A university laboratory for virtual reality wants its operators to feel the objects that they grasp on screen. It needs a force-feedback exoskeleton for the right hand, worn over the lab's own data glove, which reads 22 finger bends. The device must resist all five digits at their tips. Wearers differ in size. With the power off, the hand must move freely, and no joint may be pulled past straight. The lab also wants a firm place on the back of the hand for its own tracker adapter.

The lab's control unit stays. It has five current-controlled outputs of up to 1.7 A and 15 V each, a 5 V sensor supply, and one 25-pole D-sub cable to the new device.

The maker is a small instrument workshop with one machinist and one fitter. There is no money for moulds or dies.

| Need | Target or limit |
|---|---|
| Volume | 5 sets a year |
| Force on each fingertip, opening the hand | 12 N, continuous, all five at once |
| Following the hand from fist to flat | within 0.5 s |
| Hand movement | flat to closed fist, fingers free to spread |
| Mass on the hand, without glove | 550 g at most |
| Height over the back of the hand | 90 mm at most |
| Reach of the hand from the desk equipment | 1 m |
| Desk space for anything not worn, without its cables | 350 × 250 × 100 mm |
| Gloved hand | fingers 21 mm thick, thumb 26 mm; palm 200 to 230 mm round |
| Supply | 24 V, 150 W |
| Build cost, without glove and control unit | €8,000 a set |

## Design

**What sets the sizes**

The hard case is 12 N at the tip of a curled finger, where any cord or linkage rubs most. The structure has a harder one: a wearer who drags a digit closed against full motor current, so that friction adds to the pull.

**Design decisions**

1. **The motors stay on the desk.** A servo that gives 85 mNm continuously weighs 290 g with its encoder. Five on the hand would be 1,450 g against a limit of 550 g. So five motors sit in a desk module, and each pulls a 0.6 mm braided cord through a PTFE-lined sheath. The sheaths are at least 1.1 m long, for a reach of 1 m.

2. **Cams lift the cord off the finger.** A cord laid along the glove is lighter, but its lever at the middle joint is only half a finger, 10.5 mm. With the tip loop 47 mm past that joint, 12 N needs 12 × 47 / 10.5 = 54 N of cord pull. Instead, each digit gets a rear cam, a pair of links and a front cam, and the cord leaves the front cam across the fingertip. The pivots lie 46 and 47 mm apart (49 mm in the thumb's link). They are passive, and the wearer's finger closes the chain.

3. **The spool has no gearbox.** 1.7 A × 50 mNm/A = 85 mNm, and on a cord radius of 2.84 mm that is 30 N. In the fist I estimate that 0.95 passes the module, 0.72 the liner and 0.61 the cam grooves, which leaves 12.5 N.
   - An M10 drum, with the cord at 4.84 mm, would leave 7.3 N.
   - A 4:1 gearbox on this drum would turn the motor at 704 rad/s, which needs 35 V at 0.05 V per rad/s. The outputs stop at 15 V. It would also drag on the hand with the power off.
   - Fist to flat takes 210 mm of cord. At 0.5 m/s that is 0.42 s and 176 rad/s, which needs 8.8 V plus 1.7 A × 2.5 ohm, or 13 V.

4. **Cost rules out fingertip force sensors.** Five load cells with their wires and amplifiers would buy accuracy that the brief doesn't ask for. Motor current sets the force. The glove gives the cord's wrap and the encoder its direction, so the control unit can correct for friction.

5. **The drum's thread does three jobs.** The cord lies in an M6 × 1 thread. An acetal guide rides in the same thread and keeps its eyelet over the point where the cord leaves. Two clamped collars on it stop the travel. A nut that runs against a shoulder would wedge, so here a dog on the collar swings flat onto a steel dog on the guide. The guide then turns a little and sinks into a 6 mm foam buffer. The dogs bite 0.6 mm, less than the 1 mm pitch, so they pass each other one turn earlier.

6. **Two plates carry each chain.** They are 1.5 mm thick and 8 mm apart, with the sheath block's shoulders against their rear edges. Dragged out against full current, the thumb's cord, whose liner passes only 0.67, pulls 30 / (0.89 × 0.67) = 50 N. Half of that on one plate's 7 mm rear strut, 40 mm above its root, gives 25 × 40.2 / 12.25 = 82 MPa, where 6061-T6 yields at about 275. The same pull tips the support on its swivel; the load on that pin and its acetal bushes has yet to be worked out. The cam runs on two flanged ball bearings, because the cord's pull lands there. Links and front cam turn in acetal bushes.

7. **Each support swivels on a 4 mm steel pin.** The swivel turns 25° each way and needs no motor: the fingers spread by themselves, until neighbouring chains touch.

8. **The back of the hand takes the reaction.** A mechanism in the palm would block the fist. A 2 mm backplate, bent by 20° and 28°, lies on foam. A nylon shell over it carries two hook-and-loop straps. The thumb's bracket slides through 31° between two curved rails and is clamped with one thumb screw. A drilled block takes the tracker adapter.

9. **Two grips hold each digit.** A steel band draws the middle segment up to a saddle by a thumbwheel, and a cloth loop takes the cord's pull near the tip.

**Making five sets a year**

- Brackets, blocks, cams and spool housings are milled from 6061. All five digits share one rear cam, one front cam and one support, so each set-up yields 25 a year.
- Plates, links and rails are laser-cut from 6061, then drilled or reamed in jigs. Left and right plates share a blank.
- Chassis and cover are laser-cut from 5052 and bent.
- Pivots, spools and the rail nut are turned from 303 stainless. The swivel pin is 42CrMo4, hardened and ground.
- Stop collars are 7075, since their jaws clamp a thread. Guide dogs are cut from hard 301 strip.
- The spool housing's three walls are bored in one set-up, so motor and bearings line up. Its hood holds both the roller and the sheath's ferrule, so pull and thrust meet in one piece.
- Bought: motors with encoders, jaw couplings, bearings, rollers, alumina eyelets, buckles, tapes, screws and connectors.

**Cords and wires**

- The four finger sheaths arch back over the wrist and drop behind it, where the thumb's joins them.
- Each motor has its own red and black pair, a 2.5 A fuse on the board and two connector poles. Each encoder has a five-core lead.

**Assembly and service**

1. Press bushes and bearings into the cams, glue in the guide pegs, and press each swivel pin into its block.
2. Join the cams with links, and close the support plates round the rear cam.
3. Drop each swivel pin into its bracket and fit the lock nut.
4. Glue the shell to the backplate, screw on finger brackets, tracker block and thumb rail from below, then fit the pad. Holes in the pad leave every screw in reach. Slide the thumb's bracket between the rails, fit its nut and thumb screw, and sew on the straps.
5. Build each drive: buffer, guide, collars and shaft, then bearings, coupling, motor and roller. Set each guide dog to its own collar with a feeler.
6. Screw the drives into the chassis on lock washers, fit the board and plug in the leads.
7. Thread and knot the cords, then close the cover. Slots in the cover let a key reach the inner collars, to set the stop to a wearer.

**Check against the brief**

The model that follows doesn't yet have the changes called for below. The joint stops hold up its release: nobody may wear it under power without them.

- 12 N at each tip: to be tested. On paper a finger gets 12.5 N in the fist. The thumb's liner passes less, so its cams must pass 0.63, which their smaller wrap should allow. The little finger's worst pose has almost no reserve. The thumb's wrap has to be worked out, and the test must run all five motors until they are warm. If a tip gets less than 12 N, the liners or cam grooves must rub less.
- Fist to flat in 0.5 s: 0.42 s on paper, to be tested.
- Flat to fist: missed slightly. The index stops about 3° short of flat, where its link meets the thumbwheel, and a tight fist can draw a chain straight before the finger is fully closed. The thumbwheel must be smaller and the links longer; both sizes have to be worked out over the whole movement, together with the cord's new wrap and run, on which the 12 N and the 0.42 s rest.
- Spread: missed in part. The swivels turn 25° each way, but the little finger rests 17° out and has 8° left on that side. Neighbouring chains can touch. Each swivel must stay over its knuckle, so the chains themselves must be cut back, chiefly behind the swivels, until they clear each other over the whole spread, the little finger's outward swing included; their new shape has to be worked out.
- Mass on the hand: the budget is 454 g. The pieces add up to an estimated 490 g, under 550 g; to be weighed.
- Height: met, 63 mm of support above the cam pivot and 17.5 mm below it, 80.5 mm of the 90 allowed.
- Reach of 1 m: met, with sheaths of 1.1 m or more.
- Desk space: met, 293 × 211 × 87 mm over screws and sheath boots, within 350 × 250 × 100 mm.
- Gloved hand: met; bands and saddles suit 21 and 26 mm, and the palm strap closes from 180 to 260 mm. Not shown for finger length and knuckle spacing: the range that the fixed links and swivels can follow must be worked out.
- Supply: met, at most 5 × 15 V × 1.7 A = 128 W at the motors, of 150 W.
- Free with the power off: to be tested. No brake or gearbox holds the hand, but the cord and the motor still drag a little.
- Never past straight: missed in part. The stop limits the whole cord, not a single joint. Single joints rely on the control unit, which reads the glove. Every joint of each digit needs a hard stop at straight; how these suit digits of different length has to be worked out, within the 60 g left under the mass limit for all the changes.
- Tracker place: a block on two M3 screws offers nine holes. Whether the lab's adapter fits them and passes under the sheaths isn't known; the lab must be asked for its drawing.
- Five sets a year: no moulds or dies are needed, but the machinist's and fitter's hours still have to be added up.
- Cost: not costed; parts and labour must be priced against the €8,000 before release. Shared parts, no force sensors and no special tooling serve it.

One hazard stays open: the 12 N cap is a control setting. At full current a flat hand would feel about 17 N (30 × 0.89 × 0.72 × 0.91) while the cord winds in, and more if the wearer pulls against it. The joint stops must hold that larger pull, and the jerk when they halt a motor at full speed, so that a control fault can't bend a finger back.

design.py (build123d, millimetres) builds the pieces and their assembly, and ends with product, the parts list, where each made piece names the folder of its shop programs. Its other words: bodies: what moves as one, the first standing still; joins: how the copies of a body hold; joints: a tree, each at 0 in the pose drawn; stops: copies that meet at the end of a range; loops: pins that close a linkage; couples: gears, screws, belts and cables; cables: drawn only; order: each copy with the way it comes from, and how far; show: about six seconds of the product at work; stands: false if it is held, hung or bolted down; mounted: what a wall, door or bench holds; bends: pressed aside as the other moves; yearly: how many are made in a year; spec: the ratings, loads, sizes and flows of such a product; drives: what moves each axis; tools: tool points with their payload. Part 1 of 4:

FILE: design.py
"""Force-feedback exoskeleton for a right hand, worn over a data glove, with its five-motor actuator module."""

import math
from collections import defaultdict
from functools import cache

from build123d import *


# ---------------------------------------------------------------- sizes of one digit's chain
# A chain is drawn about pivot B: x toward the wrist, y away from the hand, z across the finger.
PLATE_T, PLATE_GAP = 1.5, 8
FAN_R, FAN_REAR, FAN_SOLE, FAN_FRONT, FAN_FILLET, TAB_FILLET = 63, 24, 3, -21.5, 2, 0.8
TAB_FRONT, TAB_REAR, TAB_SOLE, TAB_TOP = -4.5, 5.5, -4.7, 13
WINDOW_R, WINDOW_REAR, WINDOW_SOLE, WINDOW_FRONT = 51, 17, 12.5, (-10.5, 3.5)
BLOCK_SCREWS = [(6.5, 7.5), (20.5, 7.5)]
SHEATH_SCREW, SPACER_SCREW = (20.5, 56), (-17.5, 57)
PLATE_SCREWS = [*BLOCK_SCREWS, SHEATH_SCREW, SPACER_SCREW]
SPACER_D = 4.5
SWIVEL_X, SWIVEL_TOP, SWIVEL_FRONT, SWIVEL_NOTCH = 13, 11.5, 3.5, (7, 6)
SHEATH_END, SHEATH_SOLE, SHEATH_TOP, TONGUE_X, TONGUE_R = 39, 47.5, 58, 16, 53.3
TENDON_Y, TENDON_D = 52.7, 0.6
TENDON_HOLE, LINER_HOLE, LINER_D, KNOT_D = 1.2, 2, 1.9, 1.7
EYELET_BORE, EYELET_D, EYELET_L, EYELET_FLANGE, EYELET_FLANGE_T = 1, 2.5, 4, 3.5, 0.7

CAM_T, CAM_REACH, RIM_W, RIM_LIFT, RIM_SWEEP = 5, 46, 8.5, 1.5, 118
RIM_MID = math.hypot(CAM_REACH, RIM_LIFT)
RIM_R = RIM_MID + RIM_W / 2
HUB_R, SPOKE_W, SPOKE_ANGLE, BRACE_AT, CAM_FILLET, CAM_EDGE = 5.3, 6, 27, 16.5, 2.7, 0.4
GROOVE_W, GROOVE_DEPTH, GROOVE_CUTTER, GROOVE_SWEEP = 1.2, 1.2, 12, (10, 112)
PEG_D, PEG_OUT, PEG_ANGLE = 3, 4.5, 26
PEG_IN, PEG_TONGUE, GLUE_PLAY = 3.5, 1.1, 0.04
TAIL_PIN_D, TAIL_PIN_L = 2, 6

LINK_T, LINK_W, LINK_GAP = 1.5, 6.4, 6.2
FINGER_LINK = [(0, 0), (-12, -4), (-32.5, 7), (-47, 0)]
THUMB_LINK = [(0, 0), (-49, 0)]
PIVOT_D, SPIGOT_D, LEAD_IN = 5, 4, 0.3
RUN_PLAY, PRESS, BUSH_PRESS, SHRINK = 0.08, 0.02, 0.04, 0.1  # pressing a bush in takes half of its play
CAM_SEAT_PRESS, PIVOT_SLIP, SPOOL_SEAT_PRESS = 0.01, 0.008, 0.004  # of each ball bearing only the ring that turns is pressed, and the other slides
BUSH_D, BUSH_L, BUSH_FLANGE, FLANGE_T = 6, 2.9, 8, 0.5
BEARING_D, BEARING_W, BEARING_FLANGE, BEARING_FLANGE_T = 8, 2.5, 9.2, 0.6  # MF85ZZ
SHIM_BORE, SHIM_D, SHIM_T, BEARING_SPACER_T = 5.1, 6.4, 0.85, 1.15

# The front cam is drawn about pivot D.
NOSE_X, NOSE_SOLE, NOSE_BAR, HEEL_X = -28.5, -4.3, 6.2, 12.5
CREST_CENTRE, CREST_R = (-18, -9), 41
NOSE_R, NOSE_FLOOR, NOSE_PEG_ANGLE = 6, 3.2, 122
SOLE_REAR, SOLE_FILLET, EYE_REAR = 3, 4, (-2.5, 5)  # the window's rear edge, at its floor and its top
ADJUST_X, ADJUST_D, ADJUST_L, ADJUST_HOLE = -16.6, 2.5, 34, 2.6
WHEEL_D, WHEEL_T, WHEEL_Y = 10.5, 2.5, 21.5
NUT_X, NUT_Y, NUT_W = (-19.4, -11.2), (11.5, 16.5), 4.2  # with the band and its screws it passes between the links
NUT_SCREW_L, NUT_SCREW_HEAD = 2.2, (3, 0.5)
BAND_X, BAND_Y, BAND_W, BAND_T, BAND_SLEEVE = -14, 14, 6, 0.3, 0.4
SADDLE_X, SADDLE_W, SADDLE_DECK, SADDLE_H, SADDLE_CHANNEL = (-28, 0), 17, 2, 6.5, 9
SADDLE_SCREWS, SADDLE_SEAT, SADDLE_SUNK, SADDLE_THREAD = (-24, -6.3), NOSE_SOLE - 3, 0.5, 3.8
SLOT_Z, SLOT_W, SLOT_L = 6.1, 1.7, 8.2
FINGER_R, THUMB_R, SKIN_Y, TIP_TAPER = 10.5, 13, -7.5, 0.5
LOOP_T, LOOP_W, LOOP_TAB, LOOP_EYE, LOOP_END, LOOP_FROM_TIP = 1, 7, 6, 7, 4, 17
LOOP_UNDER = TIP_TAPER + 0.2  # the fingertip's flesh gives under the loop
RING_D, RING_T, RING_NECK, RING_SLEEVE, RING_SLEEVE_D = 7.5, 0.6, 2.4, (5.5, 11, 15), 4.4
RING_BARREL, RING_BARREL_D = (7.5, 10.5), 3
RIVET_D, RIVET_WASHER = 2, (2.2, 5, 0.3)

BRACKET_W, BRACKET_TOP, BRACKET_NECK, BRACKET_SOLE = 9.5, 2.5, -5.5, -12.5
BRACKET_FOOT, BRACKET_SLOPE, BRACKET_FILLET, SLANT_STOCK = (7, 25), ((12, 2.5), (25, -6.5)), 2.6, 8
BRACKET_SCREWS, BRACKET_THREAD, SLANT_SHIFT = (10.5, 18), 4.8, 1  # the shift keeps the little bracket's leaning threads inside it
PIN_HEAD, PIN_CENTRE, PIN_THREAD, PIN_THREAD_L = (7, 1.5), 3, 3, 5
PIN_D, PIN_RELIEF = 4, (2.2, 1.1)  # the swivel block is two pin diameters wide
FERRULE_HEX, FERRULE_HEX_L = 8, 2.5
FERRULE_THREAD, FERRULE_THREAD_L, FERRULE_SEAT, FERRULE_NECK, FERRULE_RELIEF, FERRULE_D, FERRULE_L = 5, 9, 10.2, 3.8, 1.6, 5.4, 14
FERRULE_BORE, CRIMP_Z, CRIMP_BORE = 4.1, (6, 11), 3.7
SHEATH_D, SLEEVE_STEPS = 4, ((6.4, 22), (5, 34))

# ---------------------------------------------------------------- the hand's frame and pose
# The hand's frame lies on the index swivel at the height of pivot B: x toward the wrist, y toward the little finger, z off the back of the hand.
HAND_HEIGHT, HAND_PITCH, BACK_YAW, RAIL_YAW = 295, 30, -10, 25
DIGITS = ["index", "middle", "ring", "little", "thumb"]
POSTS = {"index": (0, 0, 0, 0), "middle": (-2, 26.5, 0, 0), "ring": (1, 54.5, -6, -9), "little": (14, 76, -25, -16)}  # x, y, z, roll
POSE = {"index": (10, -10, 116, -49, 12), "middle": (5, -3, 96, -31, 15), "ring": (-6, -9, 110, -44, 14), "little": (-17, -13, 116, -54, 16),
        "thumb": (30, -3, 94, -62, 14)}  # A, B, C, D and the fingertip's joint
KNUCKLES = {"index": (34, 13), "middle": (32, 12), "ring": (28.5, 11.2), "little": (28.5, 10.8), "thumb": (49, 15)}  # depth under B, radius
PHALANGES = {"Finger": (33, 31), "Little": (27, 25), "Thumb": (33, 35)}  # middle and tip
THUMB_TIP_YAW, SEAM_W, SEAM_DEPTH, POCKET_END = 20, 0.6, 0.4, 7  # a sensor's pocket ends so far from the fingertip
A_RANGE, B_OPEN, C_RANGE, D_RANGE = (-25, 25), -60, (0, 150), (-108, 80)  # from the stretched hand to the fist
B_CLOSED = {"index": 57, "middle": 75, "ring": 70, "little": 75, "thumb": 50}  # in the fist, with the digit's tip on the palm

# Backplate, pad, shell and straps are drawn across the hand, in a frame turned by BACK_YAW. A section is a start, a heading and moves.
BACK_T, BACK_TOP, BACK_EDGE, BACK_BEND_R = 2, BRACKET_SOLE, -6, 6
BACK_FACETS, BACK_BENDS = (44, 22.5, 30), (20, 28)
BACK_FRONT, BACK_REAR = -1.5, 80
PAD_T, PAD_WING_R, PAD_WING_Y, PAD_FRONT, BINDING_R = 3, 32.5, 11, -15, 1.9
SHELL_T, SHELL_MARGIN = 0.5, 0.5
SHELL_TOP = BACK_TOP + SHELL_T
PAD_HOLE = {2: 4, 3: 6}  # for key and screw, by thread
STRAP_W, STRAP_T, PALM_STRAP_X = 19, 1.2, 20
LOOP_TAPE_T, TAPE_SETBACK, HEM = 1.5, 2, 4  # the tapes stop so far short of the buckle's bar, and a seam runs so far from the free end
WRIST_STRAP_RUN = [(0, 77), (72, 56)]  # it slants from behind the thumb's root to its buckle
PALM_ROLLS, PALM_TAIL = [((72.8, -61.3), 13), ((1, -44.5), 21)], (15, -79.5)  # centre and radius of each curve round the hand
HEEL_ROLLS, WRIST_TAIL, WING_LAP = [((-8.5, -63.5), 15.6), ((54, -51.8), 24)], (-23, -81.5), 10
BUCKLE_BAR, BUCKLE_SPAN, BUCKLE_W, PALM_BUCKLE_TILT, TAB_LAP, TAB_CLOSE = 2.8, 11, 23.5, -14, 14, 35
TRACKER_LOBE, TRACKER_APEX, TRACKER_WING, TRACKER_H, TRACKER_SLOPE = (42, 5.5), (70, 31), (44, 57), 18.5, 14
TRACKER_ARM, TRACKER_NECK, TRACKER_FILLET, TRACKER_BORES, TRACKER_ROW = 6.4, 0.2, 4.2, (3.2, 2.5), (0.35, 0.49, 0.63)
TRACKER_THREAD, TRACKER_POCKET, POCKET_R, POCKET_DEPTH = 6, [(52.5, 23), (62, 31), (53, 39)], 3.1, 7.5
RAIL_CENTRE, RAIL_R, RAIL_W, RAIL_T, RAIL_GAP, RAIL_N, RAIL_END = (4, -67), 72, 9, 2.5, 11, 69, 88
SLIDER_RANGE, RAIL_SLOT_W, RAIL_SPACER_D, RAIL_FILLET, SLIDER_FILLET, SLIDER_RELIEF = (48, 79), 3.3, 8, 6, 8, 1.6
RAIL_NUT_FLANGE, RAIL_NUT_BOSS = (9, 0.8), (5.5, 3.2)
SLIDER_PLAY, SLIDER_LEAD_IN, KEY_SWEEP, KEY_IN, KEY_BORE, KEYWAY_DEPTH = 0.1, 0.5, 2.2, 2, 4, 2.3
FOOT_S, FOOT_TOP, FOOT_SQUARE, FOOT_SCREWS = (13, 37), -3, 6.5, (16.2, 33.8)
THUMB_ANGLE, THUMB_POST_N, THUMB_POST_R = 73, 58.6, 89.5
WRIST, FOREARM_DIP, WRIST_R, CUFF_L, CUFF_T = (108, 21, -46), 23, 33, 46, 3
CUFF_RIBS, CUFF_SEAMS, SWITCH_EDGE = range(-163, -120, 3), (-166, -115), 0.6  # degrees round the wrist: the ribbed elastic lies between two seams
CUFF_RIVETS, CUFF_RIVET_D = [(-178, 17), (-185, 22), (-222, 22), (-229, 17)], 5.5  # degrees round the wrist, and distance along it
ELBOW_R, FOREARM_L = 40, 290

# ---------------------------------------------------------------- the actuator module
# A drive is drawn on its axis from the motor's face: x toward the sheath, y up.
MODULE_AT, DRIVE_PITCH, AXIS_Y = (-165, 120), 34, 19
MOTOR_D, MOTOR_L, MOTOR_SHAFT, MOTOR_SHAFT_L, MOTOR_SCREW_Z, ENCODER = 30, 68, 4, 20, 11.5, (18, 41, 30)
MOTOR_NM, TENDON_SPEED = 0.085, 500
LINER_FRICTION, SHEATH_BENDS, MODULE_EFFICIENCY = 0.05, {"finger": 380, "thumb": 460}, 0.89  # roller, eyelet and guide at their worst, with the hand flat
HOUSING_W, HOUSING_FLOOR, HOUSING_WALLS, HOUSING_SCREWS = 30, -12, [(0, 4, 16), (36.5, 41.5, 11), (97, 102, 53)], (20, 84)
HOUSING_FILLET, ACCESS_D, ACCESS_SLOT, HOOD_X, HOOD_Y, OUTLET_THREAD = 4.2, 4, 5, 63, 37, 8
ROLLER_AT, ROLLER_SHIM, ROLLER_THREAD, ROLLER_PIN, ROLLER_PIN_L, GUARD_GAP, GUARD_ANGLE = (73, 42), (3, 6, 0.5), 6.5, 3, 20, 0.2, 135
ROLLER_BORE, ROLLER_D, ROLLER_W, ROLLER_GROOVE = 3, 12, 4, 1  # V623ZZ
SPOOL_D, SPOOL_START, SPOOL_BEARING, SPOOL_FLANGE = 6, 28, (4, 13, 5), (15, 1)  # F624ZZ and 624ZZ
SEAT_SHORT, SPOOL_RELIEF, SPOOL_THREAD_L, SPOOL_LAND = 0.8, (3, 1.3), 6, 2
FLANGE_PROUD, FLANGE_PLAY, RETAINER_T, RETAINER_BORE, RETAINER_R, RETAINER_SCREW = 0.1, 0.2, 1.5, 11.5, (8.5, 3.5), 7.5
DRUM_PITCH, DRUM_RELIEF, DRUM_NECK, CORD_SUNK, KNOT_POCKET = 1, 2, 4.7, 0.46, (2, 2.5)
STOP_TURNS, WOUND_TURNS = 15, 11  # on the drum with the digit straight, and as drawn
GUIDE_X, GUIDE_TOP, GUIDE_W, GUIDE_PLAY, KEEPER_BORE, THREADING_HOLE = (-7, 11), 6.5, 24, 0.3, 7.1, 3
GUIDE_EDGE_R, LEDGE_Y, LEDGE_Z, BUFFER_L, BUFFER_T, BUFFER_R = 1, 1, 6, 30, 6, 1
GUIDE_DOG_L, GUIDE_DOG_T, GUIDE_DOG_OUT, DOG_SCREW_X, DOG_SETTING = 16, 1.5, 1.5, 4, 0.7  # its slot lets a guide dog be set so far each way: more than half a pitch
DOG_ROOT, DOG_T, DOG_CORNER, DOG_H, DOG_BITE = 5.5, 2, 1, 1, 0.6  # the collar's dog, from the shaft's axis to the collar's end
COLLAR_L, COLLAR_H, COLLAR_W, COLLAR_R, COLLAR_SLIT, COLLAR_SCREW_X, COLLAR_ROOM = 18, 11, 6, 2, 1.6, -5.5, 3
COLLAR_RELIEF_X, COLLAR_RELIEF_D = 6, 3  # the hole in which the slit ends, behind the thread
EYELET_SEAT = 2.38  # a 3/32 inch reamer's hole, tight on the eyelet
COUPLER_D, COUPLER_X, COUPLER_HUB, SPIDER_GAP, SET_SCREW_L, FLAT_DEPTH, FLAT_L = 14, (13, 35), 7, 1, 4, 0.5, 5.5
CHASSIS_T, CHASSIS_R, CHASSIS_X, CHASSIS_W, CHASSIS_H, FLANGE_H = 2, 2, (-138, 110), 200, 74, 20
RELIEF, MODULE_HOLE, CLINCH_HOLE, FERRULE_HOLE = 4, 3.4, 4.2, 5.5
LOCK_WASHER = (3.2, 5.5, 0.45)  # a serrated conical washer for M3, pressed flat
DSUB_WINDOW, DSUB_SCREW_Y, DSUB_BODY, DSUB_SHELL_L, DSUB_LOCK_HOLE, JACK_HEX, JACK_L = (41, 11), 23.55, (12.7, 53, 12.6), 6, 3.2, 5, 6
TOP_VENT_L, SIDE_VENT_L, KEY_SLOT, COVER_HOLE, COVER_R = 46, 20, (10, 4), 3.6, 1.5
COVER_T, COVER_SCREWS, COVER_SCREW_Z, VENT_W = 1.5, (-118, 90), 12, 3
FOOT_H, FOOT_WEB, FEET = 8, 2.2, [(x, y) for x in (-105, 95) for y in (-89, 89)]
BOARD_X, BOARD_W, BOARD_T, BOARD_Z, BOARD_HOLE, DSUB_HOLE_SETBACK = (-137.6, -94), 172, 1.6, 6, 3.5, 9.12
BOARD_HOLES = [(-129, y) for y in (-81, -33, 33, 81)] + [(-107.3, y) for y in (-49, 53)]
SOCKET_X, MOTOR_SOCKET_Y, ENCODER_SOCKET_Y, SOCKET_FLOOR, PLUG_H = -100, 10, -5, 2, 7.8


# ---------------------------------------------------------------- helpers
UP, DOWN = (Align.CENTER, Align.CENTER, Align.MIN), (Align.CENTER, Align.CENTER, Align.MAX)
PITCH = {1.6: 0.35, 2: 0.4, 2.5: 0.45, 3: 0.5, 4: 0.7, 5: 0.8, 6: 1}
CLEARANCE = {1.6: 1.8, 2: 2.2, 2.5: 2.7, 3: 3.2}
SINK = 2.24  # head of an ISO 10642 screw, in diameters


def polar(r, angle, centre=(0, 0)):
    return centre[0] + r * math.cos(math.radians(angle)), centre[1] + r * math.sin(math.radians(angle))


def on_arc(r, x):
    return x, math.sqrt(r * r - x * x)


def tap_drill(d):
    return round(d - PITCH[d], 2)


def corners(sketch, *points):
    """The sketch's corners that lie nearest to the points."""
    return [sketch.vertices().sort_by_distance((*p, 0))[0] for p in points]


def rectangle(xs, ys):
    with BuildSketch(mode=Mode.PRIVATE) as sketch:
        with Locations((xs[0], ys[0])):
            Rectangle(xs[1] - xs[0], ys[1] - ys[0], align=Align.MIN)
    return sketch.sketch


def drilled(at, along, steps, point=True, lead_in=0):
    """The room that drills leave: steps are (diameter, depth), widest first, each ending in the drill's cone."""
    cone = point / math.tan(math.radians(59)) / 2
    outline = [(0, 0), (steps[0][0] / 2 + lead_in, 0), *[(steps[0][0] / 2, lead_in)] * bool(lead_in)]
    for (d, depth), (next_d, _) in zip(steps, [*steps[1:], (0, 0)]):
        outline += [(d / 2, depth), (next_d / 2, depth + cone * (d - next_d))]
    face = Face(Wire.make_polygon([(r, 0, z) for r, z in outline]))
    return Plane(at, z_dir=along) * Solid.revolve(face, 360, Axis.Z)


def reamed(at, along, d, length):
    """A through bore with a lead-in at both mouths."""
    far = Vector(at) + Vector(along) * length
    return [drilled(mouth, way, [(d, length)], False, LEAD_IN) for mouth, way in ((at, along), (far, -Vector(along)))]


def tapped(at, along, d, length):
    """A blind thread; the drill runs 3 pitches past it."""
    return drilled(at, along, [(d, length), (tap_drill(d), length + 3 * PITCH[d])])


def turned(outline, mode=Mode.ADD):
    """Revolves an outline of (radius, z) about z in the part being built."""
    revolve(Face(Wire.make_polygon([(r, 0, z) for r, z in outline])), Axis.Z, mode=mode)


def tube(bore, d, z0, z1):
    return [(bore / 2, z0), (d / 2, z0), (d / 2, z1), (bore / 2, z1)]


# ---------------------------------------------------------------- base support
def support_plate_face():
    front, rear = on_arc(FAN_R, FAN_FRONT), on_arc(FAN_R, FAN_REAR)
    window = [on_arc(WINDOW_R, WINDOW_FRONT[0]), (WINDOW_FRONT[1], WINDOW_SOLE), (WINDOW_REAR, WINDOW_SOLE), on_arc(WINDOW_R, WINDOW_REAR)]
    with BuildSketch(mode=Mode.PRIVATE) as plate:
        with BuildLine():
            Polyline(front, (TAB_FRONT, TAB_TOP), (TAB_FRONT, TAB_SOLE), (TAB_REAR, TAB_SOLE), (TAB_REAR, FAN_SOLE), (FAN_REAR, FAN_SOLE), rear)
            ThreePointArc(rear, (0, FAN_R), front)
        make_face()
        with BuildLine():
            Polyline(window)
            ThreePointArc(window[-1], (0, WINDOW_R), window[0])
        make_face(mode=Mode.SUBTRACT)
        fillet(corners(plate, front, *window), FAN_FILLET)
        fillet(corners(plate, (TAB_FRONT, TAB_SOLE), (TAB_REAR, TAB_SOLE), (TAB_REAR, FAN_SOLE), (FAN_REAR, FAN_SOLE)), TAB_FILLET)
    return plate.sketch


def make_left_support_plate():
    with BuildPart() as part:
        extrude(support_plate_face(), PLATE_T, dir=(0, 0, 1))
        Hole(SPIGOT_D / 2)
        with Locations([(*p, PLATE_T) for p in PLATE_SCREWS]):
            CounterSinkHole(CLEARANCE[2] / 2, SINK * 2 / 2, counter_sink_angle=90)
    return part.part


def make_right_support_plate():
    with BuildPart() as part:
        add(mirror(make_left_support_plate(), Plane.XY, mode=Mode.PRIVATE))
    return part.part


def swivel_block_face():
    with BuildSketch(mode=Mode.PRIVATE) as block:
        Polygon((SWIVEL_NOTCH[0], FAN_SOLE), (FAN_REAR, FAN_SOLE), (FAN_REAR, SWIVEL_TOP), (SWIVEL_FRONT, SWIVEL_TOP), (SWIVEL_FRONT, SWIVEL_NOTCH[1]), align=None)
    return block.sketch


def make_swivel_block():
    with BuildPart() as part:
        extrude(swivel_block_face(), PLATE_GAP / 2, both=True)
        with Locations(BLOCK_SCREWS):
            Hole(2 / 2)
        add(drilled((SWIVEL_X, SWIVEL_TOP, 0), (0, -1, 0), [(PIN_D, SWIVEL_TOP)], lead_in=LEAD_IN), mode=Mode.SUBTRACT)
    return part.part


SHEATH_SHOULDER, TONGUE_HEEL = on_arc(FAN_R, SHEATH_TOP)[1], on_arc(TONGUE_R, SHEATH_SOLE)[1]


def sheath_block_face():
    with BuildSketch(mode=Mode.PRIVATE) as block:
        with BuildLine():
            Polyline(on_arc(TONGUE_R, TONGUE_X), on_arc(FAN_R, TONGUE_X))
            RadiusArc(on_arc(FAN_R, TONGUE_X), on_arc(FAN_R, SHEATH_SHOULDER), FAN_R)
            Polyline(on_arc(FAN_R, SHEATH_SHOULDER), (SHEATH_END, SHEATH_TOP), (SHEATH_END, SHEATH_SOLE), on_arc(TONGUE_R, TONGUE_HEEL))
            RadiusArc(on_arc(TONGUE_R, TONGUE_HEEL), on_arc(TONGUE_R, TONGUE_X), -TONGUE_R)
        make_face()
    return block.sketch


def make_sheath_block():
    """The tongue lies between the plates; the shoulders bear on their rear edges and take the sheath's thrust."""
    with BuildPart() as part:
        extrude(sheath_block_face(), PLATE_GAP / 2 + PLATE_T, both=True)
        with Locations([(FAN_REAR, TENDON_Y, side * (PLATE_GAP / 2 + PLATE_T)) for side in (1, -1)]):
            Box(FAN_REAR, 30, 2 * PLATE_T, align=(Align.MAX, Align.CENTER, Align.CENTER), mode=Mode.SUBTRACT)
        with Locations(SHEATH_SCREW):
            Hole(2 / 2)
        add(tapped((SHEATH_END, TENDON_Y, 0), (-1, 0, 0), FERRULE_THREAD, FERRULE_SEAT), mode=Mode.SUBTRACT)
        add(drilled((SHEATH_END, TENDON_Y, 0), (-1, 0, 0), [(LINER_HOLE, SHEATH_END - TONGUE_X + 1)]), mode=Mode.SUBTRACT)
        add(drilled((TONGUE_X, TENDON_Y, 0), (1, 0, 0), [(EYELET_D, EYELET_L)]), mode=Mode.SUBTRACT)
    return part.part


def make_eyelet():
    """Polished ceramic with a flared bore, wherever the tendon leaves a hole at an angle. The flange stands on z = 0."""
    r, end = (EYELET_D - GLUE_PLAY) / 2, EYELET_FLANGE_T - EYELET_L
    with BuildPart() as part:
        with BuildSketch(Plane.XZ):
            with BuildLine():
                mouths = (EYELET_BORE / 2 + 0.6, EYELET_FLANGE_T), (EYELET_BORE / 2 + 0.3, end)
                Polyline(mouths[1], (r - 0.2, end), (r, end + 0.2), (r, 0), (EYELET_FLANGE / 2, 0), (EYELET_FLANGE / 2, EYELET_FLANGE_T), mouths[0])
                ThreePointArc(mouths[0], (EYELET_BORE / 2, end / 2), mouths[1])
            make_face()
        revolve(axis=Axis.Z)
    return part.part


def make_front_spacer():
    with BuildPart() as part:
        turned(tube(2, SPACER_D, 0, PLATE_GAP))
    return part.part


def ferrule_outline():
    r, neck, hexagon, barrel = FERRULE_THREAD / 2, FERRULE_NECK / 2, FERRULE_HEX / math.sqrt(3), FERRULE_D / 2
    return [(neck, -FERRULE_THREAD_L), (r, 0.6 - FERRULE_THREAD_L), (r, -FERRULE_RELIEF), (neck, -FERRULE_RELIEF), (neck, 0), (hexagon, 0), (hexagon, FERRULE_HEX_L),
            (barrel, FERRULE_HEX_L), (barrel, FERRULE_L - 0.2), (barrel - 0.2, FERRULE_L)]


def ferrule(crimped):
    with BuildPart() as part:
        turned([(0, -FERRULE_THREAD_L), *ferrule_outline(), (0, FERRULE_L)])
        extrude(hexagon_face(FERRULE_HEX), 2 * FERRULE_L, both=True, mode=Mode.INTERSECT)
        add(drilled((0, 0, FERRULE_L), (0, 0, -1), [(FERRULE_BORE, FERRULE_L - FERRULE_HEX_L)], lead_in=0.2), mode=Mode.SUBTRACT)
        Hole(LINER_HOLE / 2)
        if crimped:
            (z0, z1), waist = CRIMP_Z, math.sqrt(FERRULE_D**2 - FERRULE_BORE**2 + CRIMP_BORE**2)
            squeezed = lambda d, less: [(d / 2, z0), (less / 2, z0 + 0.5), (less / 2, z1 - 0.5), (d / 2, z1)]
            turned(squeezed(FERRULE_BORE, CRIMP_BORE))
            turned(squeezed(FERRULE_D, waist), Mode.SUBTRACT)
    return part.part


def make_ferrule():
    """The sheath bottoms in the barrel, which is crimped into its jacket; liner and tendon run on through the thread."""
    return ferrule(crimped=True)


def hexagon_face(across):
    return Face(Wire.make_polygon([(*polar(across / math.sqrt(3), 60 * k), 0) for k in range(6)]))


def make_strain_relief():
    """It is shrunk onto both the ferrule and the sheath."""
    ((d1, l1), (d2, l2)), barrel = SLEEVE_STEPS, FERRULE_L - FERRULE_HEX_L
    on_barrel, on_sheath = (FERRULE_D - SHRINK) / 2, (SHEATH_D - SHRINK) / 2
    with BuildPart() as part:
        turned([(on_barrel, 0), (d1 / 2, 0), (d1 / 2, l1 - 1), (d2 / 2, l1), (d2 / 2, l2), (on_sheath, l2), (on_sheath, barrel), (on_barrel, barrel)])
    return part.part


PIN_SHOULDER = BRACKET_NECK - FLANGE_T - 0.1


def swivel_pin_outline():
    """From the head down: pressed in the swivel block, running in the bracket's bushes, M3 for the lock nut."""
    fit, run, r, neck = (PIN_D + PRESS) / 2, (PIN_D - RUN_PLAY) / 2, PIN_THREAD / 2, PIN_RELIEF[0] / 2
    step, shoulder = FAN_SOLE - SWIVEL_TOP + 0.5, PIN_SHOULDER - SWIVEL_TOP
    end, thread_start = shoulder - PIN_THREAD_L, shoulder - PIN_RELIEF[1]
    return [(neck, end), (r, end + r - neck), (r, thread_start), (neck, thread_start), (neck, shoulder), (run, shoulder), (run, step - 0.3), (fit, step),
            (fit, 0), (PIN_HEAD[0] / 2, 0), (PIN_HEAD[0] / 2, PIN_HEAD[1] - 0.3), (PIN_HEAD[0] / 2 - 0.3, PIN_HEAD[1])]


def make_swivel_pin():
    with BuildPart() as part:
        outline = swivel_pin_outline()
        turned([(0, outline[0][1]), *outline, (PIN_CENTRE / 2, PIN_HEAD[1]), (0, PIN_HEAD[1] - PIN_CENTRE / 2)])
    return part.part


def bracket_face(sole):
    with BuildSketch(mode=Mode.PRIVATE) as side:
        Polygon((-BRACKET_W / 2, BRACKET_NECK), (BRACKET_FOOT[0], BRACKET_NECK), (BRACKET_FOOT[0], sole), (BRACKET_FOOT[1], sole), *BRACKET_SLOPE[::-1], (-BRACKET_W / 2, BRACKET_TOP), align=None)
        fillet(corners(side, (BRACKET_FOOT[0], BRACKET_NECK)), BRACKET_FILLET)
    return side.sketch


def bracket_nose():
    """Rounds the nose about the swivel axis and bores it for the bushes."""
    plan = Face(Wire([Edge.make_three_point_arc((0, 0, BRACKET_W / 2), (-BRACKET_W / 2, 0, 0), (0, 0, -BRACKET_W / 2)),
                      *Wire.make_polygon([(0, 0, -BRACKET_W / 2), (40, 0, -BRACKET_W / 2), (40, 0, BRACKET_W / 2), (0, 0, BRACKET_W / 2)], close=False).edges()]))
    extrude(plan, 40, both=True, mode=Mode.INTERSECT)
    add(drilled((0, BRACKET_TOP, 0), (0, -1, 0), [(BUSH_D, BRACKET_TOP - BRACKET_NECK)], False, LEAD_IN), mode=Mode.SUBTRACT)


def make_finger_bracket():
    with BuildPart() as part:
        extrude(bracket_face(BRACKET_SOLE), BRACKET_W / 2, both=True)
        bracket_nose()
        for x in BRACKET_SCREWS:
            add(tapped((x, BRACKET_SOLE, 0), (0, 1, 0), 3, BRACKET_THREAD), mode=Mode.SUBTRACT)
    return part.part


# ---------------------------------------------------------------- cams and links
RIM_CENTRE = (0, RIM_LIFT)


def on_rim(r, angle):
    """A point of the rear cam, at an angle from its nose."""
    return polar(r, 180 - angle, RIM_CENTRE)


def rear_cam_face():
    with BuildSketch(mode=Mode.PRIVATE) as cam:
        SlotArc(Edge.make_three_point_arc((-CAM_REACH, 0), on_rim(RIM_MID, RIM_SWEEP / 2), on_rim(RIM_MID, RIM_SWEEP)), RIM_W)
        Circle(HUB_R)
        with Locations(Rot(0, 0, 180 - SPOKE_ANGLE)):
            Rectangle(RIM_MID, SPOKE_W, align=(Align.MIN, Align.CENTER))
            with Locations((BRACE_AT, 0)):
                Rectangle(SPOKE_W, on_arc(RIM_MID, BRACE_AT)[1] + RIM_LIFT, align=(Align.CENTER, Align.MAX))
        inside = RIM_MID - RIM_W / 2 + 0.01
        fillet([v for v in cam.vertices() if math.dist((v.X, v.Y), RIM_CENTRE) < inside and min(math.dist((v.X, v.Y), p) for p in ((-CAM_REACH, 0), on_rim(RIM_MID, RIM_SWEEP))) > RIM_W], CAM_FILLET)
    return cam.sketch


def groove_path(centre, r, angles):
    """The arc on which the slitting cutter's centre runs."""
    return Edge.make_three_point_arc(*[polar(r - GROOVE_DEPTH + GROOVE_CUTTER / 2, a, centre) for a in (angles[0], sum(angles) / 2, angles[1])])


REAR_GROOVE = [groove_path(RIM_CENTRE, RIM_R, [180 - a for a in GROOVE_SWEEP])]


def groove_face(arcs):
    with BuildSketch(mode=Mode.PRIVATE) as groove:
        SlotArc(Wire(arcs), GROOVE_CUTTER)
    return groove.sketch


def peg_hole(at, angle):
    """Mouth and direction of a guide peg's hole."""
    return (*at, 0), (*polar(-1, angle), 0)


PEG_HOLE_DEPTH = PEG_IN - PEG_TONGUE + 0.1


def peg_slit_centre(peg):
    """Where the slitting cutter stands when it has sunk the slit in which the peg's tongue bottoms."""
    mouth, inward = map(Vector, peg)
    return mouth + inward * (PEG_IN - on_arc(GROOVE_CUTTER / 2, PEG_D / 2 - LEAD_IN)[1])


def peg_seat(peg):
    add(drilled(*peg, [(PEG_D, PEG_HOLE_DEPTH)]), mode=Mode.SUBTRACT)
    add(Solid.make_cylinder(GROOVE_CUTTER / 2, GROOVE_W, Plane(peg_slit_centre(peg)).offset(-GROOVE_W / 2)), mode=Mode.SUBTRACT)


REAR_CAM_BORES = [((0, 0), BEARING_D - CAM_SEAT_PRESS), ((-CAM_REACH, 0), BUSH_D), (on_rim(RIM_MID, RIM_SWEEP), TAIL_PIN_D - PRESS)]
REAR_PEG = peg_hole(on_rim(RIM_R, PEG_ANGLE), 180 - PEG_ANGLE)


def make_rear_cam():
    with BuildPart() as part:
        extrude(rear_cam_face(), CAM_T / 2, both=True)
        chamfer(part.faces().filter_by(Axis.Z).edges(), CAM_EDGE)
        extrude(groove_face(REAR_GROOVE), GROOVE_W / 2, both=True, mode=Mode.SUBTRACT)
        for at, d in REAR_CAM_BORES:
            add(reamed((*at, CAM_T / 2), (0, 0, -1), d, CAM_T), mode=Mode.SUBTRACT)
        peg_seat(REAR_PEG)
    return part.part


def on_crest(r, x):
    return x, CREST_CENTRE[1] + on_arc(r, x - CREST_CENTRE[0])[1]


NOSE_CENTRE = on_crest(CREST_R - NOSE_R, NOSE_X + NOSE_R)
FRONT_PEG = peg_hole(polar(NOSE_R, NOSE_PEG_ANGLE, NOSE_CENTRE), NOSE_PEG_ANGLE)
WINDOW_HOLE = (SADDLE_SCREWS[1], NOSE_SOLE, 0), (0, 1, 0), [(tap_drill(2), NOSE_FLOOR - NOSE_SOLE + 1)]  # the rear saddle screw's drill runs on into the window


def front_cam_face():
    heel, nose, rear = on_crest(CREST_R, HEEL_X), on_crest(CREST_R, NOSE_X), (SOLE_REAR, NOSE_SOLE)
    window = [on_crest(CREST_R - NOSE_BAR, NOSE_X + NOSE_BAR), (NOSE_X + NOSE_BAR, NOSE_FLOOR), (EYE_REAR[0], NOSE_FLOOR), on_crest(CREST_R - NOSE_BAR, EYE_REAR[1])]
    with BuildSketch(mode=Mode.PRIVATE) as cam:
        with BuildLine():
            Polyline(nose, (NOSE_X, NOSE_SOLE), rear, heel)
            RadiusArc(heel, nose, -CREST_R)
        make_face()
        with BuildLine():
            Polyline(window)
            RadiusArc(window[-1], window[0], NOSE_BAR - CREST_R)
        make_face(mode=Mode.SUBTRACT)
        fillet(corners(cam, nose, heel), NOSE_R)
        fillet(corners(cam, rear, (NOSE_X, NOSE_SOLE)), SOLE_FILLET)
        fillet(corners(cam, *window), CAM_FILLET)
    return cam.sketch


def front_groove():
    """Down the nose, so that the peg's eye is open on both sides, and round the heel, which the tendon wraps when the finger curls."""
    heel = front_cam_face().edges().filter_by(GeomType.CIRCLE).filter_by(lambda edge: abs(edge.radius - NOSE_R) < 0.01).sort_by(Axis.X)[-1].arc_center
    nose_angle, heel_angle = (math.degrees(math.atan2(y - CREST_CENTRE[1], x - CREST_CENTRE[0])) for x, y in (NOSE_CENTRE, (heel.X, heel.Y)))
    return [groove_path(NOSE_CENTRE, NOSE_R, (180, nose_angle)), groove_path(CREST_CENTRE, CREST_R, (nose_angle, heel_angle)), groove_path((heel.X, heel.Y), NOSE_R, (heel_angle, 0))]


def make_front_cam():
    with BuildPart() as part:
        extrude(front_cam_face(), CAM_T / 2, both=True)
        chamfer(part.faces().filter_by(Axis.Z).edges(), CAM_EDGE)
        extrude(groove_face(front_groove()), GROOVE_W / 2, both=True, mode=Mode.SUBTRACT)
        add(reamed((0, 0, CAM_T / 2), (0, 0, -1), BUSH_D, CAM_T), mode=Mode.SUBTRACT)
        peg_seat(FRONT_PEG)
        add(drilled((ADJUST_X, NOSE_SOLE, 0), (0, 1, 0), [(ADJUST_HOLE, CREST_R)]), mode=Mode.SUBTRACT)
        for x in SADDLE_SCREWS:
            add(tapped((x, NOSE_SOLE, 0), (0, 1, 0), 2, SADDLE_THREAD), mode=Mode.SUBTRACT)
        add(drilled(*WINDOW_HOLE), mode=Mode.SUBTRACT)
    return part.part


PEG_EYE, PEG_L, PEG_TONGUE_T = PEG_IN - 0.4, PEG_IN + PEG_OUT, GROOVE_W - RUN_PLAY
PEG_OUTLINE = [((PEG_D - GLUE_PLAY) / 2 - less, z) for less, z in ((LEAD_IN, 0), (0, LEAD_IN), (0, PEG_L))]


def make_guide_peg():
    """Its tongue bottoms in the cam's slit and so sets the eye in line with the groove; a drop of retaining compound in the slit holds it. The eye is chamfered at both mouths."""
    with BuildPart() as part:
        turned([(0, 0), *PEG_OUTLINE, (0, PEG_L)])
        with Locations([(0, side * (PEG_TONGUE_T + PEG_D) / 2, 0) for side in (1, -1)]):
            Box(PEG_D, PEG_D, PEG_TONGUE, align=UP, mode=Mode.SUBTRACT)
        add(reamed((-PEG_D / 2, 0, PEG_EYE), (1, 0, 0), TENDON_HOLE, PEG_D), mode=Mode.SUBTRACT)
    return part.part


def link_face(path):
    with BuildSketch(mode=Mode.PRIVATE) as link:
        if len(path) == 2:
            SlotCenterPoint((path[1][0] / 2, 0), path[0], LINK_W)
        else:
            with BuildLine():
                FilletPolyline(path, radius=LINK_W / 2 + 1)
                offset(amount=LINK_W / 2)
            make_face()
    return link.sketch


def link(path):
    with BuildPart() as part:
        extrude(link_face(path), LINK_T, dir=(0, 0, 1))
        with Locations(path[0], path[-1]):
            Hole(SPIGOT_D / 2)
    return part.part


def make_finger_link():
    return link(FINGER_LINK)


def make_thumb_link():
    return link(THUMB_LINK)


def pivot_outline(gap, plate, d):
    """The shoulders space the two plates, the spigots centre them, and a screw at each end clamps them."""
    end, spigot = gap / 2 + plate - 0.1, (SPIGOT_D - PRESS) / 2
    half = [(d / 2, gap / 2 - 0.3), (d / 2 - 0.1, gap / 2), (spigot, gap / 2), (spigot, end - 0.15), (spigot - 0.15, end)]
    return [(r, -z) for r, z in half[::-1]] + half


CAM_PIVOT = pivot_outline(PLATE_GAP, PLATE_T, PIVOT_D - PIVOT_SLIP)
LINK_PIVOT = pivot_outline(LINK_GAP, LINK_T, PIVOT_D - RUN_PLAY)
BUSH_OUTLINE = [((BUSH_D + BUSH_PRESS) / 2, FLANGE_T - BUSH_L), ((BUSH_D + BUSH_PRESS) / 2, 0), (BUSH_FLANGE / 2, 0), (BUSH_FLANGE / 2, FLANGE_T)]


def pivot(outline):
    with BuildPart() as part:
        turned([(3 / 2, outline[0][1]), *outline, (3 / 2, outline[-1][1])])
    return part.part


def make_cam_pivot():
    return pivot(CAM_PIVOT)


def make_link_pivot():
    return pivot(LINK_PIVOT)


def bush(bore):
    """Pressed in from outside; the part that swings on it bears on its flange, so it can't work out."""
    with BuildPart() as part:
        turned([(bore / 2, FLANGE_T - BUSH_L), *BUSH_OUTLINE, (bore / 2, FLANGE_T)])
    return part.part


def make_bush():
    return bush(PIVOT_D)


def make_swivel_bush():
    return bush(PIN_D)


def make_shim():
    """It fills the room between a cam bearing's inner ring and the support plate."""
    with BuildPart() as part:
        turned(tube(SHIM_BORE, SHIM_D, 0, SHIM_T))
    return part.part


def make_bearing_spacer():
    """It lies between the two inner rings, so that no squeeze on the support plates passes through the balls."""
    with BuildPart() as part:
        turned(tube(SHIM_BORE, SHIM_D, 0, BEARING_SPACER_T))
    return part.part


# ---------------------------------------------------------------- saddle, band and fingertip loop
def make_saddle():
    """Drawn in the front cam's frame: a deck with two band slots, on two hollow feet."""
    with BuildPart() as part:
        with Locations((SADDLE_X[0], NOSE_SOLE, 0)):
            Box(SADDLE_X[1] - SADDLE_X[0], SADDLE_H, SADDLE_W, align=(Align.MIN, Align.MAX, Align.CENTER))
        with Locations((0, SKIN_Y - THUMB_R, 0)):
            Cylinder(THUMB_R, 80, rotation=(0, 90, 0), mode=Mode.SUBTRACT)
        with Locations((BAND_X, NOSE_SOLE - SADDLE_DECK, 0)):
            Box(SADDLE_CHANNEL, SADDLE_H, SADDLE_W, align=(Align.CENTER, Align.MAX, Align.CENTER), mode=Mode.SUBTRACT)
        with BuildSketch(Plane.XZ):
            with Locations((BAND_X, SLOT_Z), (BAND_X, -SLOT_Z)):
                SlotOverall(SLOT_L, SLOT_W)
        extrude(amount=10, mode=Mode.SUBTRACT)
        with Locations([Plane((x, SADDLE_SEAT - SADDLE_SUNK, 0), z_dir=(0, -1, 0)) for x in SADDLE_SCREWS]):
            CounterSinkHole(CLEARANCE[2] / 2, SINK * 2 / 2 + SADDLE_SUNK, counter_sink_angle=90)
    return part.part


WHEEL_OUTLINE = [(WHEEL_D / 2, 0), (WHEEL_D / 2, WHEEL_T - 0.3), (WHEEL_D / 2 - 0.3, WHEEL_T)]


def make_thumbwheel():
    """Knurled, and locked on the band screw with retaining compound."""
    with BuildPart() as part:
        turned([(ADJUST_D / 2, 0), *WHEEL_OUTLINE, (ADJUST_D / 2, WHEEL_T)])
    return part.part


def band_nut_face():
    return rectangle(NUT_X, NUT_Y)


def make_band_nut():
    with BuildPart() as part:
        extrude(band_nut_face(), NUT_W / 2, both=True)
        with Locations((BAND_X, BAND_Y)):
            Hole(1.6 / 2)
        add(drilled((ADJUST_X, NUT_Y[1], 0), (0, -1, 0), [(ADJUST_D, 10)]), mode=Mode.SUBTRACT)
    return part.part


def walk(start, heading, moves):
    """Follows a strip's section: a move is a length, or (radius, angle) for a bend, to the left if positive. Gives (point, heading) after each."""
    stations = [(start, heading)]
    for move in moves:
        point, heading = stations[-1]
        if isinstance(move, tuple):
            side = math.copysign(90, move[1])
            centre = polar(move[0], heading + side, point)
            stations.append((polar(move[0], heading + move[1] - side, centre), heading + move[1]))
        else:
            stations.append((polar(move, heading, point), heading))
    return stations


def strip_face(start, heading, moves, t):
    """The section of a strip of thickness t whose middle follows the moves."""
    stations, sides = walk(start, heading, moves), []
    for side in (90, -90):
        beside = lambda station: polar(t / 2, station[1] + side, station[0])
        sides.append([Edge.make_three_point_arc(beside(a), beside(walk(*a, [(m[0], m[1] / 2)])[1]), beside(b)) if isinstance(m, tuple) else Edge.make_line(beside(a), beside(b))
                      for m, a, b in zip(moves, stations, stations[1:])])
    ends = [Edge.make_line(polar(t / 2, h + 90, p), polar(t / 2, h - 90, p)) for p, h in (stations[0], stations[-1])]
    return Face(Wire([*sides[0], ends[1], *sides[1][::-1], ends[0]]))


def belt(start, rolls, end, t):
    """The section of a strip drawn taut from start to end round the rolls, (centre, radius), each on its left if the radius is positive."""
    rolls, spans = [(start, 0), *rolls, (end, 0)], []
    for (a, ra), (b, rb) in zip(rolls, rolls[1:]):
        apart = math.dist(a, b)
        spans.append((math.degrees(math.atan2(b[1] - a[1], b[0] - a[0]) + math.asin((ra - rb) / apart)), math.sqrt(apart**2 - (ra - rb) ** 2)))
    moves = [spans[0][1]]
    for (_, r), (before, _), (after, length) in zip(rolls[1:], spans, spans[1:]):
        moves += [(abs(r), (after - before) % math.copysign(360, r)), length]
    return start, spans[0][0], moves, t

def noose(start, lead, bend_r, loop_r):
    """Moves of a symmetric loop about the origin: down from start by the lead, out to the circle on a tangent, round it and back."""
    point, heading = walk(start, -90, lead)[-1]
    centre = polar(bend_r, heading + 90, point)
    apart = math.hypot(*centre)
    tangent = math.degrees(math.atan2(-centre[1], -centre[0]) + math.asin((loop_r + bend_r) / apart))
    half = [*lead, (bend_r, tangent - heading), math.sqrt(apart**2 - (loop_r + bend_r) ** 2)]
    return [*half, (loop_r, -2 * (180 + tangent)), *half[::-1]]


def band_section(r):
    """A band round a digit of radius r: from the nut, through the saddle's slots and round the digit."""
    start = ((NUT_W + BAND_T) / 2, NUT_Y[1] + 0.5 - SKIN_Y + r)
    return start, -90, noose(start, [8, (2, 15), 14.8], 2, r + BAND_SLEEVE + BAND_T / 2), BAND_T


def band(r):
    """Drawn about the digit's axis, z along it."""
    with BuildPart() as part:
        extrude(strip_face(*band_section(r)), BAND_W / 2, both=True)
        add(drilled((-NUT_W, BAND_Y - SKIN_Y + r, 0), (1, 0, 0), [(CLEARANCE[1.6], 2 * NUT_W)]), mode=Mode.SUBTRACT)
    return part.part


def make_finger_band():
    return band(FINGER_R)


def make_thumb_band():
    return band(THUMB_R)


def band_sleeve(r):
    middle = r + BAND_SLEEVE + BAND_T / 2
    arc = ((middle, 0), -90, [(middle, -180)])
    with BuildPart() as part:
        extrude(strip_face(*arc, BAND_T + 2 * BAND_SLEEVE), BAND_W / 2 + BAND_SLEEVE, both=True)
        extrude(strip_face(*arc, BAND_T), BAND_W / 2, both=True, mode=Mode.SUBTRACT)
    return part.part


def section_length(moves):
    return sum(m[0] * math.radians(abs(m[1])) if isinstance(m, tuple) else m for m in moves)


def station_at(start, heading, moves, s):
    """Point and heading at the distance s along a section; it runs straight on past both ends."""
    taken = []
    for move in moves:
        length = section_length([move])
        if s <= 0:
            break
        share = min(s / length, 1)
        taken.append((move[0], move[1] * share) if isinstance(move, tuple) else move * share)
        s -= length * share
    return walk(start, heading, [*taken, s])[-1]


def formed(section, rows):
    """A formed strip. rows give its two edges, (s, z0, z1), at distances s along the section."""
    start, heading, moves, t = section
    rows = [(rows[0][0] - 1, *rows[0][1:]), *rows, (rows[-1][0] + 1, *rows[-1][1:])]
    wires = []
    for (s0, *a), (s1, *b) in zip(rows, rows[1:]):
        turn = abs(station_at(start, heading, moves, s1)[1] - station_at(start, heading, moves, s0)[1])
        steps = max(math.ceil(turn / 25), 1)
        for k in range(bool(wires), steps + 1):
            point, way = station_at(start, heading, moves, s0 + (s1 - s0) * k / steps)
            z0, z1 = (u + (v - u) * k / steps for u, v in zip(a, b))
            inner, outer = polar(t / 2 + 1.5, way - 90, point), polar(t / 2 + 1.5, way + 90, point)
            wires.append(Wire.make_polygon([(*inner, z0), (*outer, z0), (*outer, z1), (*inner, z1)]))
    return Solid.extrude(Pos(0, 0, -200) * strip_face(*section), (0, 0, 400)) & Solid.make_loft(wires, ruled=True)


def loop_section(r):
    start = ((RING_T + LOOP_T) / 2, r + LOOP_EYE + LOOP_END)
    return start, -90, noose(start, [LOOP_END + 4], 1.8, r + LOOP_T / 2), LOOP_T


def tip_loop(r):
    """A strap of rubber-coated nylon cloth round the last phalanx; it narrows to two tabs that are riveted to the tendon's ring between washers."""
    start, heading, moves, _ = section = loop_section(r)
    stations = walk(start, heading, moves)
    narrow, way = stations[2]
    with BuildPart() as part:
        extrude(strip_face(*section), LOOP_W / 2, both=True)
        with BuildSketch(Plane((*narrow, 0), x_dir=(*polar(1, way), 0), z_dir=(*polar(1, way + 90), 0)), mode=Mode.PRIVATE) as taper:
            for side in (1, -1):
                Polygon(*[(0, side * LOOP_TAB / 2), (moves[2], side * LOOP_W / 2), (0, side * LOOP_W / 2)][::side], align=None)
        wedges = extrude(taper.sketch, LOOP_T / 2 + 0.1, both=True, mode=Mode.PRIVATE)
        add([wedges, mirror(wedges, Plane.YZ, mode=Mode.PRIVATE)], mode=Mode.SUBTRACT)
        for side in (1, -1):
            extrude(Pos(0, 0, side * (LOOP_TAB / 2 + 2)) * strip_face(start, heading, moves[:2], LOOP_T + 0.2), 2, both=True, mode=Mode.SUBTRACT)
            extrude(Pos(0, 0, side * (LOOP_TAB / 2 + 2)) * strip_face(*stations[-3], moves[-2:], LOOP_T + 0.2), 2, both=True, mode=Mode.SUBTRACT)
        add(drilled((-r, r + LOOP_EYE, 0), (1, 0, 0), [(RIVET_D, 2 * r)]), mode=Mode.SUBTRACT)
    return part.part


def make_finger_loop():
    return tip_loop(FINGER_R - LOOP_UNDER)


def make_thumb_loop():
    return tip_loop(THUMB_R - LOOP_UNDER)


BARREL_LIFT = (RING_BARREL_D - RING_T) / 2
RING_BARREL_FRAME = Pos(0, 0, BARREL_LIFT) * Rot(0, 90, 0)


def ring_tongue():
    with BuildPart(mode=Mode.PRIVATE) as tongue:
        with BuildSketch():
            Circle(RING_D / 2)
            Rectangle(RING_BARREL[0] + 1, RING_NECK, align=(Align.MIN, Align.CENTER))
            Circle(RIVET_D / 2 + 0.05, mode=Mode.SUBTRACT)
        extrude(amount=RING_T / 2, both=True)
    return tongue.part


def make_tendon_ring():
    """A ring terminal whose open barrel lies on its tongue, along x. The tendon passes right through and ends in a figure-of-eight knot, which bears on the barrel's mouth."""
    start, end = RING_BARREL
    with BuildPart() as part:
        add(ring_tongue())
        add(drilled((start, 0, BARREL_LIFT), (1, 0, 0), [(RING_BARREL_D, end - start)], point=False))
        add(drilled((start, 0, BARREL_LIFT), (1, 0, 0), [(TENDON_D + 0.2, end - start)], point=False), mode=Mode.SUBTRACT)
    return part.part


def make_ring_sleeve():
    """It is shrunk over knot and barrel."""
    (start, taper, end), grip, cord = RING_SLEEVE, (RING_BARREL_D - SHRINK) / 2, TENDON_D / 2 + 0.1
    with BuildPart() as part:
        turned([(grip, start), (RING_SLEEVE_D / 2, start), (RING_SLEEVE_D / 2, taper), (1.2, end), (cord, end), (cord, RING_BARREL[1]), (grip, RING_BARREL[1])])
        add(RING_BARREL_FRAME.inverse() * ring_tongue(), mode=Mode.SUBTRACT)
    return part.part


# ---------------------------------------------------------------- standard parts
def screw_shank(d, length):
    tip = 0.12 * d
    return [(0, -length), (d / 2 - tip, -length), (d / 2, tip - length)]


def key_socket(across, top, depth):
    extrude(Pos(0, 0, top) * hexagon_face(across), depth, dir=(0, 0, -1), mode=Mode.SUBTRACT)


@cache
def button_screw(length):
    """ISO 7380, M3."""
    with BuildPart() as part:
        with BuildSketch(Plane.XZ):
            with BuildLine():
                Polyline((1.3, 1.65), (0, 1.65), *screw_shank(3, length), (1.5, 0), (2.85, 0), (2.85, 0.25))
                RadiusArc((2.85, 0.25), (1.3, 1.65), -3.2)
            make_face()
        revolve(axis=Axis.Z)
        key_socket(2, 1.65, 1.04)
    return part.part


def cross_recess(across, top, depth):
    """Two slots that run out toward their ends."""
    slot = Face(Wire.make_polygon([(x, -across / 10, z) for x, z in ((-across / 2, top), (-across / 5, top - depth), (across / 5, top - depth), (across / 2, top))]))
    add([Rot(0, 0, turn) * Solid.extrude(slot, (0, across / 5, 0)) for turn in (0, 90)], mode=Mode.SUBTRACT)


@cache
def sunk_screw(d, length, cross=False):
    """ISO 10642, or the same head with a cross recess."""
    with BuildPart() as part:
        turned([*screw_shank(d, length), (d / 2, -0.62 * d), (SINK * d / 2, 0), (0, 0)])
        if cross:
            cross_recess(1.2 * d, 0, 0.5 * d)
        else:
            key_socket(0.66 * d, 0, 0.4 * d)
    return part.part


@cache
def cap_screw(d, length):
    """ISO 4762, M2 or M3."""
    head, key, socket_depth = {2: (3.8, 1.5, 1), 3: (5.5, 2.5, 1.3)}[d]
    with BuildPart() as part:
        turned([*screw_shank(d, length), (d / 2, 0), (head / 2, 0), (head / 2, 0.9 * d), (head / 2 - d / 12, d), (0, d)])
        key_socket(key, d, socket_depth)
    return part.part


def make_band_screw():
    """M2.5 rod. It stands on the saddle's deck; turning it lifts the nut and tightens the band, and the thread locks itself."""
    with BuildPart() as part:
        turned([*screw_shank(ADJUST_D, ADJUST_L), (ADJUST_D / 2, 0), (0, 0)])
    return part.part


def make_band_nut_screw():
    """M1.6 with a wafer head."""
    d, h = NUT_SCREW_HEAD
    with BuildPart() as part:
        turned([*screw_shank(1.6, NUT_SCREW_L), (0.8, 0), (d / 2, 0), (d / 2, h - 0.3), (d / 2 - 0.4, h), (0, h)])
        cross_recess(1.8, h, 0.7)
    return part.part


def nut(d, across, height, collar=0.0):
    with BuildPart() as part:
        r, edge = across / math.sqrt(3), 0.08 * across
        turned([(d / 2, 0), (across / 2, 0), (r, edge), (r, height - collar - edge), (across / 2, height - collar), *[(across / 2 - 0.2, height)] * bool(collar), (d / 2, height)])
        extrude(hexagon_face(across), height, mode=Mode.INTERSECT)
    return part.part


def dowel(d, length):
    with BuildPart() as part:
        Cylinder(d / 2, length, align=UP)
        chamfer(part.edges().filter_by(GeomType.CIRCLE), d / 10)
    return part.part


def ring(bore, d, height):
    with BuildPart() as part:
        turned(tube(bore, d, 0, height))
    return part.part


def flanged_ring(bore, d, length, flange, flange_t):
    """The flange stands on z = 0, the body reaches down."""
    with BuildPart() as part:
        turned([(bore / 2, flange_t - length), (d / 2, flange_t - length), (d / 2, 0), (flange / 2, 0), (flange / 2, flange_t), (bore / 2, flange_t)])
    return part.part


RIVET_GRIP = round(RING_T + 2 * (LOOP_T + RIVET_WASHER[2]), 1)


def make_loop_rivet():
    with BuildPart() as part:
        r = RIVET_D / 2
        turned([(0, -RIVET_GRIP - 1.2), (r, -RIVET_GRIP - 0.9), (1.75 * r, -RIVET_GRIP), (r, -RIVET_GRIP), (r, 0), (1.75 * r, 0), (r, 0.9), (0, 1.2)])
    return part.part


# ---------------------------------------------------------------- frames
HAND = Pos(0, 0, HAND_HEIGHT) * Rot(0, HAND_PITCH, 0)
UPRIGHT, FLIP, ALONG_X, ALONG_Y = Rot(90, 0, 0), Rot(180, 0, 0), Rot(0, 90, 0), Rot(-90, 0, 0)
ACROSS = Location(Plane((0, 0, 0), x_dir=(0, 1, 0), z_dir=(1, 0, 0)))
BACK = HAND * Rot(0, 0, BACK_YAW) * ACROSS  # x toward the little finger, y off the hand, z toward the wrist
RAIL = HAND * Rot(0, 0, RAIL_YAW) * Location(Plane((RAIL_N, 0, 0), x_dir=(0, -1, 0), z_dir=(-1, 0, 0)))  # x round the thumb's side, z toward the fingers
POST = {digit: HAND * Pos(x, y, z) * Rot(roll, 0, 0) * UPRIGHT for digit, (x, y, z, roll) in POSTS.items()}
POST["thumb"] = HAND * Rot(0, 0, RAIL_YAW) * Pos(THUMB_POST_N, -RAIL_CENTRE[0], RAIL_CENTRE[1]) * Rot(THUMB_ANGLE, 0, 0) * Pos(0, 0, THUMB_POST_R) * UPRIGHT


def point(frame, *p):
    return (frame * Pos(*p)).position


def way(frame, *d):
    return (point(frame, *d) - frame.position).normalized()


def between(a, b, share):
    return tuple(u + (v - u) * share for u, v in zip(a, b))


def facing(at, z_dir):
    return Location(Plane(at, z_dir=z_dir))


class Chain:

    def __init__(self, digit):
        a, b, c, d, tip = POSE[digit]
        self.thumb = digit == "thumb"
        self.r, self.kind = (THUMB_R, "Thumb") if self.thumb else (FINGER_R, "Little" if digit == "little" else "Finger")
        middle_l, tip_l = PHALANGES[self.kind]
        self.post = POST[digit]
        self.support = self.post * Rot(0, a, 0) * Pos(-SWIVEL_X, 0, 0)
        self.cam = self.support * Rot(0, 0, b)
        self.link = self.cam * Pos(-CAM_REACH, 0, 0) * Rot(0, 0, c)
        self.front = self.link * Pos(*(THUMB_LINK if self.thumb else FINGER_LINK)[-1]) * Rot(0, 0, d)
        self.second = self.front * Pos(0, SKIN_Y - self.r, 0)
        self.tip = self.second * Pos(-middle_l, 0, 0) * Rot(0, -THUMB_TIP_YAW * self.thumb, 0) * Rot(0, 0, tip)
        self.knuckle, self.knuckle_r = point(self.post, 0, -KNUCKLES[digit][0], 0), KNUCKLES[digit][1]
        self.first_l = (self.knuckle - self.second.position).length
        self.first = Location(Plane(self.knuckle, x_dir=self.knuckle - self.second.position, z_dir=way(self.support, 0, 0, 1)))
        self.band = self.second * Pos(BAND_X, 0, 0) * ALONG_X
        self.loop = self.tip * Pos(-max(tip_l - LOOP_FROM_TIP, 10), 0, 0) * ALONG_X
        self.rear_peg = self.cam * Location(Plane(REAR_PEG[0], x_dir=(*polar(1, 90 - PEG_ANGLE), 0), z_dir=-Vector(REAR_PEG[1]))) * Pos(0, 0, -PEG_IN)
        self.front_peg = self.front * Location(Plane(FRONT_PEG[0], x_dir=(*polar(1, NOSE_PEG_ANGLE - 90), 0), z_dir=-Vector(FRONT_PEG[1]))) * Pos(0, 0, -PEG_IN)
        self.eye = self.loop * Pos(0, self.r - LOOP_UNDER + LOOP_EYE, 0) * Rot(0, -90, 0)
        aim = point(self.eye.inverse() * self.front, NOSE_X - 1.5, NOSE_CENTRE[1], 0)
        self.ring = self.eye * Rot(0, 0, math.degrees(math.atan2(aim.Y, aim.X)))
        self.ferrule = self.support * Pos(SHEATH_END, TENDON_Y, 0) * ALONG_X
